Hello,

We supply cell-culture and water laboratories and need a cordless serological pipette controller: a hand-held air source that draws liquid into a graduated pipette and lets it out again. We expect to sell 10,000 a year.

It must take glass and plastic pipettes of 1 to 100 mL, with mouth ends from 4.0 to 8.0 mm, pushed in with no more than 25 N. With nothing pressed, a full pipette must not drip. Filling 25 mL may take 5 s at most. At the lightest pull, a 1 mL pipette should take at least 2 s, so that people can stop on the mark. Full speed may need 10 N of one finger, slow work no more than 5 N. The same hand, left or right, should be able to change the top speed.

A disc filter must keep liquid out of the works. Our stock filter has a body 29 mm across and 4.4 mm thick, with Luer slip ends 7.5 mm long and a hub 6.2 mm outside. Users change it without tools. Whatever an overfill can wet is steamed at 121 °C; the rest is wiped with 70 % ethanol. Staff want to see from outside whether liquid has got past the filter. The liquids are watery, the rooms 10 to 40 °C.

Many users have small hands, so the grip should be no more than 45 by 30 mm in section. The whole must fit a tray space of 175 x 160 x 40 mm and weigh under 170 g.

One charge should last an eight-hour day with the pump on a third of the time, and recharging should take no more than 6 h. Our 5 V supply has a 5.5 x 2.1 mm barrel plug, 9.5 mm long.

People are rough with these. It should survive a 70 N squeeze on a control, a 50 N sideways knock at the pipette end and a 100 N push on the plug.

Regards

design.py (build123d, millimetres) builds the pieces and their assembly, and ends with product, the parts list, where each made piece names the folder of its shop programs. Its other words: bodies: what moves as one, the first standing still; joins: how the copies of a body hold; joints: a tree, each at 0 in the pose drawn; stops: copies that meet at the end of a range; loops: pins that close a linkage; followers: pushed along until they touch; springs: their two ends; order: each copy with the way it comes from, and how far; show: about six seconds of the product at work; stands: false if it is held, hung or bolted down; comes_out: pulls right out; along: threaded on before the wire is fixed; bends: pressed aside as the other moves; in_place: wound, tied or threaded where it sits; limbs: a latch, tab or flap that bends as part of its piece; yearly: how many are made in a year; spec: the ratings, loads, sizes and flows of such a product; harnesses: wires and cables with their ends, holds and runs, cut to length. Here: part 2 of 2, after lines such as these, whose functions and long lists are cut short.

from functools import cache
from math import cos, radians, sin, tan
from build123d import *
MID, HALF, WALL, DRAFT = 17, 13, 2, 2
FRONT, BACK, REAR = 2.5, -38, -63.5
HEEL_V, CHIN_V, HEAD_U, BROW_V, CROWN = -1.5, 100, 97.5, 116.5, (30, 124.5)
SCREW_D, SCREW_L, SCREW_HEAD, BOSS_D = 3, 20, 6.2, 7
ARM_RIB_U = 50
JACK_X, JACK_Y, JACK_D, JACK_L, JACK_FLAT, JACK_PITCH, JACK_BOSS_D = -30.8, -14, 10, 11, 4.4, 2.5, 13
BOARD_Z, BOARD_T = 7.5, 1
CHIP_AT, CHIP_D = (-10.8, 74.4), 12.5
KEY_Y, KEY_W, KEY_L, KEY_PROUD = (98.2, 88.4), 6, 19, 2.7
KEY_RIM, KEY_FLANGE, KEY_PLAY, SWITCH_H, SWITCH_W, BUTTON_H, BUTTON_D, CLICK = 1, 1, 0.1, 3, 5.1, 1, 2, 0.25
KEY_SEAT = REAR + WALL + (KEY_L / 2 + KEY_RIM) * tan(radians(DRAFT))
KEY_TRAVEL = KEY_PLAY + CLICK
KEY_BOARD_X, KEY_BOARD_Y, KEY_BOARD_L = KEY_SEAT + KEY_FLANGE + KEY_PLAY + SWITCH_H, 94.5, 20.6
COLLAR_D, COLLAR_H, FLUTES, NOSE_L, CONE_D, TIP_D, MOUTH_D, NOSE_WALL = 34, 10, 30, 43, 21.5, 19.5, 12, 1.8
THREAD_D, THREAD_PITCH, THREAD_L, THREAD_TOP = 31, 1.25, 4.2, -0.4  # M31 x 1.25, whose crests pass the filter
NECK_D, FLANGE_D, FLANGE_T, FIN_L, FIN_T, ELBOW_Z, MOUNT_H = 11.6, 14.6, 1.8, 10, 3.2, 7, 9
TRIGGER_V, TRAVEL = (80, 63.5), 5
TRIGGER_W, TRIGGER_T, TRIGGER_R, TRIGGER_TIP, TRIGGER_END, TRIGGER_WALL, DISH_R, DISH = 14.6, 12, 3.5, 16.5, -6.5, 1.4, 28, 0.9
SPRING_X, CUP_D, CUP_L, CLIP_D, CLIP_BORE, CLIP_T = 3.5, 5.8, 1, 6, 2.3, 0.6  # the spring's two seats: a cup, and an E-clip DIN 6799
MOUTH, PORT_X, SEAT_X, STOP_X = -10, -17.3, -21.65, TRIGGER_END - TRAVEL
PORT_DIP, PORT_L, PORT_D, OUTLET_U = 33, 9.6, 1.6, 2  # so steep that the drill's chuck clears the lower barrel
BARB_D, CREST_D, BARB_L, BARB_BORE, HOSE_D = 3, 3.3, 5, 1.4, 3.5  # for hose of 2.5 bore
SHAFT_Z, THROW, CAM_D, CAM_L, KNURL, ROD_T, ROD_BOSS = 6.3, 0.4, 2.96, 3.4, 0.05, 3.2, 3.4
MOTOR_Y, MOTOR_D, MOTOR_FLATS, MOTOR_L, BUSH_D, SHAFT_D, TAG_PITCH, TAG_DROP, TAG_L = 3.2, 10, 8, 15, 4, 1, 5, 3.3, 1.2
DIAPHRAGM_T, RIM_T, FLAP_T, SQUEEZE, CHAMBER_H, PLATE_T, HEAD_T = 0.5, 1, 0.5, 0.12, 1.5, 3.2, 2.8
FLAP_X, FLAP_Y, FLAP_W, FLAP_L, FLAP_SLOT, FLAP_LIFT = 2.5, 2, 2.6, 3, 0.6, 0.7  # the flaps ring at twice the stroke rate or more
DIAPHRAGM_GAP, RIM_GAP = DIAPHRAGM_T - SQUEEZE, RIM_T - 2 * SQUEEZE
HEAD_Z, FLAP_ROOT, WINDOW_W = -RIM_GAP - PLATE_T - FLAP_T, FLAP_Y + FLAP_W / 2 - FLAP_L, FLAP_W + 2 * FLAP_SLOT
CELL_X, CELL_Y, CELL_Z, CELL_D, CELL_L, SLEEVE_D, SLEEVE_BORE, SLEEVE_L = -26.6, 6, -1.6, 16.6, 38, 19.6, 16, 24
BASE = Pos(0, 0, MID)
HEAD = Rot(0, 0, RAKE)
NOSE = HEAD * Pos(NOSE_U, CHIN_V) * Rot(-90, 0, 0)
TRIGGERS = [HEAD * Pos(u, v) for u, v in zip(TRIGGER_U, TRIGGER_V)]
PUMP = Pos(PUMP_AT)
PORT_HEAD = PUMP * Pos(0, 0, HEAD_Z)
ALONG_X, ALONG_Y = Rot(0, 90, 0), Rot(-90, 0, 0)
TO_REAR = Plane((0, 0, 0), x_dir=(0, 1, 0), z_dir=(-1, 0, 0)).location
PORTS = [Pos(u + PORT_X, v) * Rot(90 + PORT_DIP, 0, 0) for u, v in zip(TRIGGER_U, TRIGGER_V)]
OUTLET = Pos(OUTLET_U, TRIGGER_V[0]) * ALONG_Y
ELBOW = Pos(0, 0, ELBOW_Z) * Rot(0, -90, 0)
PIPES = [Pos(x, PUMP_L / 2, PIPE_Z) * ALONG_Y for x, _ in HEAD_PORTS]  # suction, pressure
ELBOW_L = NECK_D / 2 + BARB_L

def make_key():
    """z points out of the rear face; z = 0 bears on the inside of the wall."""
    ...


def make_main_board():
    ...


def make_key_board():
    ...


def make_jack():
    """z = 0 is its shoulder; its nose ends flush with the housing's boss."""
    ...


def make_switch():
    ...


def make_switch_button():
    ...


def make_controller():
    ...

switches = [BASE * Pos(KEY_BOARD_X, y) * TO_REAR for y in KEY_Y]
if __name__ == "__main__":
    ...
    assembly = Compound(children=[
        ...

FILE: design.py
        BASE * Pos(JACK_X, JACK_Y) * ALONG_Y * make_jack(),  # Charging jack-1
        BASE * Pos(0, 0, BOARD_Z) * make_main_board(),  # Main board-1
        BASE * Pos(*CHIP_AT, BOARD_Z + BOARD_T) * make_controller(),  # Controller-1
        BASE * Pos(KEY_BOARD_X + BOARD_T, KEY_BOARD_Y) * TO_REAR * make_key_board(),  # Key board-1
        *[s * make_switch() for s in switches],  # Key switch
        *[s * make_switch_button() for s in switches],  # Switch button
        *[BASE * Pos(KEY_SEAT, y) * TO_REAR * Rot(0, 0, turn) * make_key() for y, turn in zip(KEY_Y, (0, 180))],  # Key
    ])


def at(place, x=0, y=0, z=0):
    """A point of a placed piece, in the product's frame."""
    return [round(c, 3) for c in (BASE * place * Pos(x, y, z)).position]


def way(place, x=0, y=0, z=1):
    return [round(c, 5) for c in (place * Pos(x, y, z)).position - place.position]


def made(folder, material, finish, **more):
    return {"folder": folder, "material": material, "finish": finish, **more}


def put(*copies, to, travel=30):
    return {"put": list(copies), "from": to, "travel": travel}


def hose(name, after, a, b, *run):
    """From barb to barb; each is (copy, place, length)."""
    ends = {key: {"on": copy, "by": "fitting", "at": at(place, z=length), "out": way(place)} for key, (copy, place, length) in (("a", a), ("b", b))}
    return {"name": name, "after": after, "ends": ends, "runs": [["a", *run, "b"]], "cables": [{"kind": "clear silicone air hose", "d": HOSE_D, "from": "a", "to": "b"}]}


def leads(name, after, end, ref, out, wires, *run):
    """From a unit to its socket on the main board, pin for pin."""
    return {"name": name, "after": after, "ends": {"a": end, "b": {"board": "Main board-1", "ref": ref, "out": out}}, "runs": [{"via": ["a", *run, "b"], "dressed": True}],
            "wires": [[net, f"a.{n}", f"b.{n}", wire, amps] for n, (net, wire, amps) in enumerate(wires, 1)]}


FORWARD, REARWARD, NOSE_UP, NOSE_DOWN = way(HEAD, 1, 0, 0), way(HEAD, -1, 0, 0), way(NOSE), way(NOSE, z=-1)
ABOVE, BELOW, GRIP_UP, GRIP_DOWN = [0, 0, 1], [0, 0, -1], [0, 1, 0], [0, -1, 0]
CREAM, VALVES, KEYS = "#efe8c8 plastic", {1: "fill", 2: "empty"}, {1: "faster", 2: "slower"}
MOTOR, SWITCH = "DC motor M20, 10 x 8 x 15, 3.7 V 0.8 W, 15000 rpm free, stall 1.2 mN m, knurled shaft", "tactile switch 5.1 x 5.1 x 3 SMD, 4 N, 0.25 travel"
FLAPS, FLAP_SWING = {"inlet flap": 1, "outlet flap": -1}, 11
NOSE_TURNS = 360 * THREAD_L / THREAD_PITCH

product = {
    "name": "Cordless serological pipette controller",
    "yearly": 10000,
    "pieces": {
        "Left housing": made("left_housing", "PC", "clear"),
        "Right housing": made("right_housing", "PC", "clear"),
        "Nose mount": made("nose_mount", "PC", "clear", threads=[{"male": True, "d": THREAD_D, "pitch": THREAD_PITCH, "from": [0, 0, -THREAD_L], "to": [0, 0, THREAD_TOP]}]),
        "Nosepiece": made("nosepiece", "PP", "white plastic", threads=[{"male": False, "d": THREAD_D, "pitch": THREAD_PITCH, "from": [0, 0, THREAD_TOP], "to": [0, 0, -THREAD_L - 0.3]}]),
        "Filter adapter": made("filter_adapter", "silicone", "clear"),
        "Pipette holder": made("pipette_holder", "silicone", "white rubber"),
        "Trigger": made("trigger", "ABS", "white plastic"),
        "Valve stem": made("valve_stem", "stainless steel 303", "stainless steel"),
        "Trigger spring": made("trigger_spring", "stainless steel 304", "stainless steel"),
        "Valve body": made("valve_body", "acetal (POM)", "white plastic"),
        "Valve gasket": made("valve_gasket", "silicone", "white rubber"),
        "Valve cover": made("valve_cover", "acetal (POM)", "white plastic"),
        "Pump frame": made("pump_frame", "ABS", CREAM),
        "Eccentric": made("eccentric", "brass C360", "brass"),
        "Rod": made("rod", "acetal (POM)", "white plastic"),
        "Diaphragm": made("diaphragm", "silicone", "#efe8c8 rubber"),
        "Diaphragm plate": made("diaphragm_plate", "acetal (POM)", "white plastic"),
        "Chamber plate": made("chamber_plate", "ABS", CREAM),
        "Flap sheet": made("flap_sheet", "silicone", "#efe8c8 rubber"),
        "Port head": made("port_head", "acetal (POM)", CREAM),
        "Pump pad": made("pump_pad", "foam", "white foam"),
        "Pump cushion": made("pump_cushion", "foam", "white foam"),
        "Cell sleeve": made("cell_sleeve", "foam", "#e9e2b8 foam"),
        "Key": made("key", "ABS", "#80859a plastic"),
        "Main board": made("main_board", "FR4", "green"),
        "Key board": made("key_board", "FR4", "green"),
        "Housing screw": {"bought": "countersunk square-drive screw for plastics 3 x 20, A2", "material": "stainless steel 304", "finish": "stainless steel",
                          "threads": [{"male": True, "d": SCREW_D, "pitch": -1.1, "from": [0, 0, -2], "to": [0, 0, -SCREW_L]}]},
        "Valve screw": {"bought": "TAPPING 2x10"},
        "Pump screw": {"bought": "TAPPING 1.6x12"},
        "Diaphragm screw": {"bought": "countersunk screw for plastics 1.6 x 5, A2", "material": "stainless steel 304", "finish": "stainless steel",
                            "threads": [{"male": True, "d": 1.6, "pitch": -0.6, "from": [0, 0, -0.8], "to": [0, 0, -5]}]},
        "O-ring": {"bought": "ORING 2x1", "material": "rubber NBR"},
        "E-clip": {"bought": "DIN6799 2.3", "material": "stainless steel 304"},
        "Magnet": {"bought": "MAGNET 3x1.5"},
        "Filter": {"bought": "disc filter 25 mm, PTFE 0.45 um, Luer slip", "material": "PP", "finish": "white plastic", "grams": 3},
        "Motor": {"bought": MOTOR, "finish": "zinc steel", "grams": 4},
        "Motor shaft": {"bought": MOTOR, "finish": "steel", "grams": 0.06},
        "Cell": {"bought": "lithium-ion cell 16340, 3.7 V 950 mAh, with protection, thermistor and leads", "finish": "#4a48a0 plastic", "grams": 20},
        "Charging jack": {"bought": "DC jack 5.5 x 2.1 with switch contact, round body, 5 V 1 A", "finish": "black plastic", "grams": 2},
        "Controller": {"bought": "microcontroller chip, wire-bonded under resin", "finish": "#45414a plastic", "grams": 0.2},
        "Key switch": {"bought": SWITCH, "finish": "black plastic", "grams": 0.2},
        "Switch button": {"bought": SWITCH, "finish": "black plastic", "grams": 0.02},
    },
    "bodies": {
        "housing": ["Left housing-1"],
        **{f"{name} trigger": [f"Trigger-{n}", f"Magnet-{n}", f"Valve stem-{n}", f"E-clip-{n}", f"O-ring-{2 * n - 1}", f"O-ring-{2 * n}"] for n, name in VALVES.items()},
        **{f"{name} key": [f"Key-{n}"] for n, name in KEYS.items()},
        **{f"{name} button": [f"Switch button-{n}"] for n, name in KEYS.items()},
        "rotor": ["Motor shaft-1", "Eccentric-1"],
        "rod": ["Rod-1", "Diaphragm plate-1", "Diaphragm screw-1"],
        "nose": ["Nosepiece-1", "Pipette holder-1", "Filter-1", "Filter adapter-1"],
    },
    "joins": [
        *[[f"Valve stem-{n}", f"Trigger-{n}", "press"] for n in VALVES], *[[f"Magnet-{n}", f"Trigger-{n}", "glue"] for n in VALVES],
        *[[f"Key switch-{n}", "Key board-1", "solder"] for n in KEYS], ["Controller-1", "Main board-1", "glue"],  # the chip is also wire-bonded to its fingers
        ["Eccentric-1", "Motor shaft-1", "press"], ["Motor-1", "Pump frame-1", "glue"], ["Pump pad-1", "Pump frame-1", "glue"], ["Pump cushion-1", "Left housing-1", "glue"],
        ["Cell sleeve-1", "Cell-1", "press"], ["Pipette holder-1", "Nosepiece-1", "press"], ["Filter-1", "Pipette holder-1", "press"], ["Filter adapter-1", "Filter-1", "press"],
    ],
    "joints": [
        *[{"name": name, "type": "slide", "on": "housing", "moves": f"{name} trigger", "at": at(TRIGGERS[n - 1], SEAT_X), "axis": REARWARD, "range": [0, TRAVEL]} for n, name in VALVES.items()],
        *[{"name": name, "type": "slide", "on": "housing", "moves": f"{name} key", "at": at(Pos(KEY_SEAT, KEY_Y[n - 1])), "axis": [1, 0, 0], "range": [0, KEY_TRAVEL]} for n, name in KEYS.items()],
        *[{"name": f"{name} switch", "type": "slide", "on": "housing", "moves": f"{name} button", "at": at(Pos(KEY_BOARD_X - 1.5, KEY_Y[n - 1])), "axis": [1, 0, 0], "range": [0, CLICK]} for n, name in KEYS.items()],
        {"name": "motor", "type": "hinge", "on": "housing", "moves": "rotor", "at": at(PUMP, 0, MOTOR_Y, SHAFT_Z), "axis": GRIP_UP},
        {"name": "rod eye", "type": "hinge", "on": "rotor", "moves": "rod", "at": at(PUMP, z=SHAFT_Z - THROW), "axis": GRIP_UP},
        {"name": "nosepiece", "type": "screw", "on": "housing", "moves": "nose", "at": at(NOSE), "axis": NOSE_DOWN, "pitch": THREAD_PITCH, "range": [0, NOSE_TURNS], "comes_out": True},
    ],
    "stops": [
        *[{"joint": name, "at": end, "between": [copy, "Valve body-1"]} for n, name in VALVES.items() for end, copy in ((0, f"O-ring-{2 * n}"), (TRAVEL, f"Trigger-{n}"))],
        *[stop for n, name in KEYS.items() for stop in ({"joint": name, "at": 0, "between": [f"Key-{n}", "Left housing-1"]},
                                                        {"joint": name, "at": KEY_TRAVEL, "between": [f"Key-{n}", f"Switch button-{n}"]},
                                                        {"joint": f"{name} switch", "at": CLICK, "between": [f"Switch button-{n}", f"Key switch-{n}"]})],
        {"joint": "nosepiece", "at": 0, "between": ["Nosepiece-1", "Left housing-1"]},
    ],
    "followers": [{"joint": f"{name} switch", "between": [f"Switch button-{n}", f"Key-{n}"], "toward": -1} for n, name in KEYS.items()],
    "loops": [{"between": ["housing", "rod"], "type": "slot", "at": at(PUMP, z=-THROW - DIAPHRAGM_GAP / 2), "axis": GRIP_UP, "along": ABOVE}],
    "limbs": [{"name": name, "of": "Flap sheet-1", "box": [[x - FLAP_W / 2 - 0.2, FLAP_ROOT, -1], [x + FLAP_W / 2 + 0.2, FLAP_ROOT + FLAP_L + 0.2, 1]],
               "at": [x, FLAP_ROOT, FLAP_T / 2], "axis": [side, 0, 0], "range": [0, FLAP_SWING]} for name, side in FLAPS.items() for x in [side * FLAP_X]],
    "bends": [["Diaphragm-1", other] for other in ("Rod-1", "Diaphragm plate-1", "Diaphragm screw-1")],
    "springs": [{"copy": f"Trigger spring-{n}", "from": ["housing", at(TRIGGERS[n - 1], MOUTH)], "to": [f"{name} trigger", at(TRIGGERS[n - 1], SPRING_X)]} for n, name in VALVES.items()],
    "harnesses": [  # pump and valve are hosed on the bench; every lead has a plug of its own kind, and the slack to lift the board off
        hose("Suction hose", "@valve", ("Valve body-1", HEAD * PORTS[0], PORT_L), ("Port head-1", PORT_HEAD * PIPES[0], BARB_L), 45, [-10.3, 63, 8], [-7.8, 52, 8]),
        hose("Pressure hose", "@valve", ("Valve body-1", HEAD * PORTS[1], PORT_L), ("Port head-1", PORT_HEAD * PIPES[1], BARB_L), 27.4, [-10.3, 44, 8]),
        hose("Nose hose", "Nose mount-1", ("Valve body-1", HEAD * OUTLET, PORT_L), ("Nose mount-1", NOSE * ELBOW, ELBOW_L), 90, at(HEAD, 6, 103), at(HEAD, 18, 107.5), at(HEAD, ARM_RIB_U, CHIN_V + ELBOW_Z)),
        leads("Charging leads", "Nose mount-1", {"on": "Charging jack-1", "by": "solder", "at": at(Pos(JACK_X, JACK_Y + JACK_L + 2.5, 2.5)), "out": ABOVE, "row": [1, 0, 0], "pitch": JACK_PITCH}, "J1", [-1, 0, 0],
              [("VIN", "AWG24 red", 0.25), ("GND", "AWG24 black", 0.25), ("PLUG", "AWG24 black", 0.001)],
              80, [-28.5, 2, 24.8], [-23.5, 8, 26.3], [-21.5, 18, 26.3], [-21.3, 30, 26.4], [-21.3, 39, 26.5], [-25.5, 44.3, 26], [-30.5, 42.5, 25.3], [-31, 37, 25], [-26.5, 34.3, 25.3], [-22, 37.3, 23.8], [-19.5, 40.5, 22.3]),
        leads("Cell leads", "Nose mount-1", {"on": "Cell-1", "by": "lead", "at": at(Pos(CELL_X - 3, CELL_Y + CELL_L, 0)), "out": GRIP_UP, "row": ABOVE, "pitch": 1.2}, "BT1", BELOW,
              [("CELL", "AWG26 red", 0.3), ("GND", "AWG26 black", 0.3), ("NTC", "AWG26 black", 0.001)],
              74, [-31.5, 52, 15], [-33, 60, 11], [-34.3, 69, 10.5], [-37.5, 77.5, 10], [-42, 83.5, 8.5], [-49, 87, 8.5], [-48, 93, 8.5], [-42.5, 92, 9.5], [-41, 87.5, 12.5]),
        leads("Motor leads", "Pump pad-1", {"on": "Motor-1", "by": "solder", "at": at(PUMP, 0, MOTOR_Y + MOTOR_L + TAG_L, SHAFT_Z - TAG_DROP), "out": GRIP_UP, "row": [1, 0, 0], "pitch": TAG_PITCH}, "J3", BELOW,
              [("BAT", "AWG28 red", 0.26), ("MOTOR", "AWG28 black", 0.26)],
              62, [-8.7, 37, 17.3], [-5, 41.5, 16], [-6.5, 46.5, 15.5], [-12, 47.5, 16], [-15.5, 43, 15.5], [-13.5, 37.5, 13.8], [-7.5, 37, 13], [-3.8, 42.5, 12.5], [-5.5, 49, 13]),
        leads("Key leads", "Switch button-2", {"board": "Key board-1", "ref": "J1", "out": [1, 0, 0]}, "J4", BELOW,
              [("+3V3", "AWG28 red", 0.001), ("KEYS", "AWG28 white", 0.001), ("GND", "AWG28 black", 0.001)],
              66, [-50, 97.5, 10.5], [-41, 105, 9], [-29, 109, 9], [-23.5, 105, 9.5], [-28, 100, 10], [-39, 99.5, 11.5]),
    ],
    "order": [
        {"put": ["Left housing-1"]}, put("Pump cushion-1", to=ABOVE),
        {"group": "cell", "steps": [{"put": ["Cell-1"]}, put("Cell sleeve-1", to=GRIP_DOWN)]},
        put("@cell", to=ABOVE), put("Charging jack-1", to=ABOVE),
        {"group": "motor", "steps": [{"put": ["Motor-1", "Motor shaft-1"]}, put("Eccentric-1", to=GRIP_DOWN)]},
        {"group": "piston", "steps": [{"put": ["Rod-1"]}, *[put(f"{name}-1", to=BELOW) for name in ("Diaphragm", "Diaphragm plate", "Diaphragm screw")]]},  # in a nest that holds both ovals in line
        {"group": "pump", "steps": [
            {"put": ["Pump frame-1"]}, put("@piston", to=BELOW), put("@motor", to=GRIP_UP),
            *[put(f"{name}-1", to=BELOW) for name in ("Chamber plate", "Flap sheet", "Port head")],
            put(*[f"Pump screw-{n}" for n in (1, 2, 3, 4)], to=BELOW), put("Pump pad-1", to=ABOVE)]},
        *[{"group": f"stem {n}", "steps": [{"put": [f"Valve stem-{n}"]}, {"put": [f"O-ring-{2 * n}"], "in_place": "opened"}]} for n in VALVES],
        *[{"group": f"trigger {n}", "steps": [{"put": [f"Trigger-{n}"]}, put(f"Magnet-{n}", to=REARWARD)]} for n in VALVES],
        {"group": "valve", "steps": [
            {"put": ["Valve body-1"]},
            *[step for n in VALVES for step in (put(f"@stem {n}", to=REARWARD, travel=50), {"put": [f"O-ring-{2 * n - 1}"], "in_place": "opened"},
                                                put(f"Trigger spring-{n}", to=FORWARD), put(f"E-clip-{n}", to=ABOVE, travel=10))],
            *[put(f"@trigger {n}", to=FORWARD) for n in VALVES],  # pressed on against an anvil behind the stem
            put("Valve gasket-1", to=REARWARD), put("Valve cover-1", to=REARWARD), put("Valve screw-1", "Valve screw-2", to=REARWARD)]},
        {"group": "air set", "steps": [{"put": ["@pump"]}, put("@valve", to=ABOVE)]},
        put("@air set", to=ABOVE), put("Nose mount-1", to=ABOVE, travel=35),
        put("Key-1", "Key-2", to=ABOVE),
        {"group": "key board", "steps": [{"put": ["Key board-1"]}, *[put(f"Key switch-{n}", f"Switch button-{n}", to=[-1, 0, 0]) for n in KEYS]]},
        put("@key board", to=ABOVE),
        {"group": "main board", "steps": [{"put": ["Main board-1"]}, put("Controller-1", to=ABOVE)]},
        put("@main board", to=ABOVE), put("Right housing-1", to=ABOVE), put(*[f"Housing screw-{n}" for n in (1, 2, 3)], to=ABOVE),
        {"group": "nose", "steps": [{"put": ["Nosepiece-1"]}, put("Pipette holder-1", to=NOSE_UP, travel=45), put("Filter-1", to=NOSE_UP), put("Filter adapter-1", to=NOSE_UP)]},
        put("@nose", to=NOSE_DOWN, travel=15),
    ],
    "show": [{"move": {"faster": KEY_TRAVEL}, "seconds": 0.3}, {"move": {"faster": 0}, "seconds": 0.3}, {"light": True, "seconds": 0.4},
             {"move": {"fill": TRAVEL}, "seconds": 0.6}, {"move": {"motor": 1440}, "seconds": 1.5, "steady": True}, {"move": {"fill": 0}, "seconds": 0.4},
             {"move": {"empty": TRAVEL}, "seconds": 0.6}, {"move": {"motor": 2880}, "seconds": 1.5, "steady": True}, {"move": {"empty": 0}, "seconds": 0.4}],
    "stands": False,
    "spec": {
        "size": [142, 155, 34], "volts": 3.7, "watts": 0.8,
        "grams": 145,
        "run_hours": 10,  # of pipetting, with the pump on for a third of the time: 950 mAh at 272 mA pumps for 3.5 hours on end
        "mates": [["Pipette holder-1", "nose"], ["Filter-1", "luer male"]],
        "wetted": ["Pipette holder-1", "Nosepiece-1", "Filter adapter-1"], "meets": ["water", "ethanol", "autoclave"], "range_c": [10, 40],  # these three come off to be steamed at 121 C
        "flows": [{"of": "air", "bar": 0.3, "in": at(PORT_HEAD * PIPES[0], z=BARB_L - 1), "out": at(PORT_HEAD * PIPES[1], z=BARB_L - 1), "open": dict.fromkeys(FLAPS, FLAP_SWING), "shut": dict.fromkeys(FLAPS, 0)}]
        + [{"of": "air", "bar": 0.3, "in": at(HEAD * PORTS[n - 1], z=PORT_L - 1), "out": at(HEAD * OUTLET, z=PORT_L - 1), "open": {name: TRAVEL}, "shut": {name: 0}, "bore": 1}
                  for n, name in VALVES.items()],
        "loads": [{"on": "Valve body-1", "newtons": 70, "way": REARWARD, "at": at(TRIGGERS[0], STOP_X, TRIGGER_W / 2 - 1)}, {"on": "Nosepiece-1", "newtons": 50, "way": FORWARD, "at": at(NOSE, -TIP_D / 2, 0, 3 - NOSE_L)},
                  {"on": "Charging jack-1", "newtons": 100, "way": GRIP_UP, "at": at(Pos(JACK_X, JACK_Y, 4))}],
        "acts": [
            {"act": "lift", "mate": "bench", "grip": "Right housing-1", "at": at(Pos(-18, 45, HALF)), "by": ["weight"], "curve": [[0, 1.4], [100, 1.4]], "source": "worked"},
            {"act": "pipette on", "mate": "serological pipette", "grip": "Right housing-1", "at": at(Pos(-18, 45, HALF)), "by": ["silicone taper"],
             "curve": [[0, 0], [5.7, 0], [9, 8], [12, 20]], "source": "worked"},
            {"act": "key press", "joint": "faster", "from": 0, "to": KEY_TRAVEL, "grip": "Key-1", "at": at(Pos(REAR - KEY_PROUD, KEY_Y[0], 0)), "hold": "Left housing-1",
             "by": ["dome of the tactile switch"], "curve": [[0, 0], [KEY_PLAY, 0], [KEY_PLAY + 0.15, 4], [KEY_PLAY + 0.2, 2.2], [KEY_TRAVEL, 4]], "source": "worked"},
            *[{"act": f"{name} trigger", "joint": name, "from": 0, "to": TRAVEL, "grip": f"Trigger-{n}", "at": at(TRIGGERS[n - 1], TRIGGER_TIP - DISH), "hold": "Left housing-1",
               "by": [f"Trigger spring-{n}", *[[f"O-ring-{2 * n - k}", "Valve body-1"] for k in (0, 1)]], "curve": [[0, 1], [0.4, 3.3], [TRAVEL - 0.4, 4.9], [TRAVEL, 7.8]], "source": "worked"}
              for n, name in VALVES.items()],
            {"act": "pipette off", "mate": "serological pipette", "grip": "Right housing-1", "at": at(Pos(-18, 45, HALF)), "by": ["silicone taper"],
             "curve": [[0, 12], [3, 6], [6.3, 0], [12, 0]], "source": "worked"},
            {"act": "nosepiece off", "joint": "nosepiece", "from": 0, "to": NOSE_TURNS, "grip": "Nosepiece-1", "at": at(NOSE, COLLAR_D / 2 - 0.2, 0, -COLLAR_H / 2), "hold": "Left housing-1",
             "by": [["Nosepiece-1", "Nose mount-1"], ["Filter adapter-1", "Nose mount-1"]], "curve": [[0, 200], [45, 60], [180, 15], [NOSE_TURNS, 10]], "source": "worked"},
        ],
    },
}
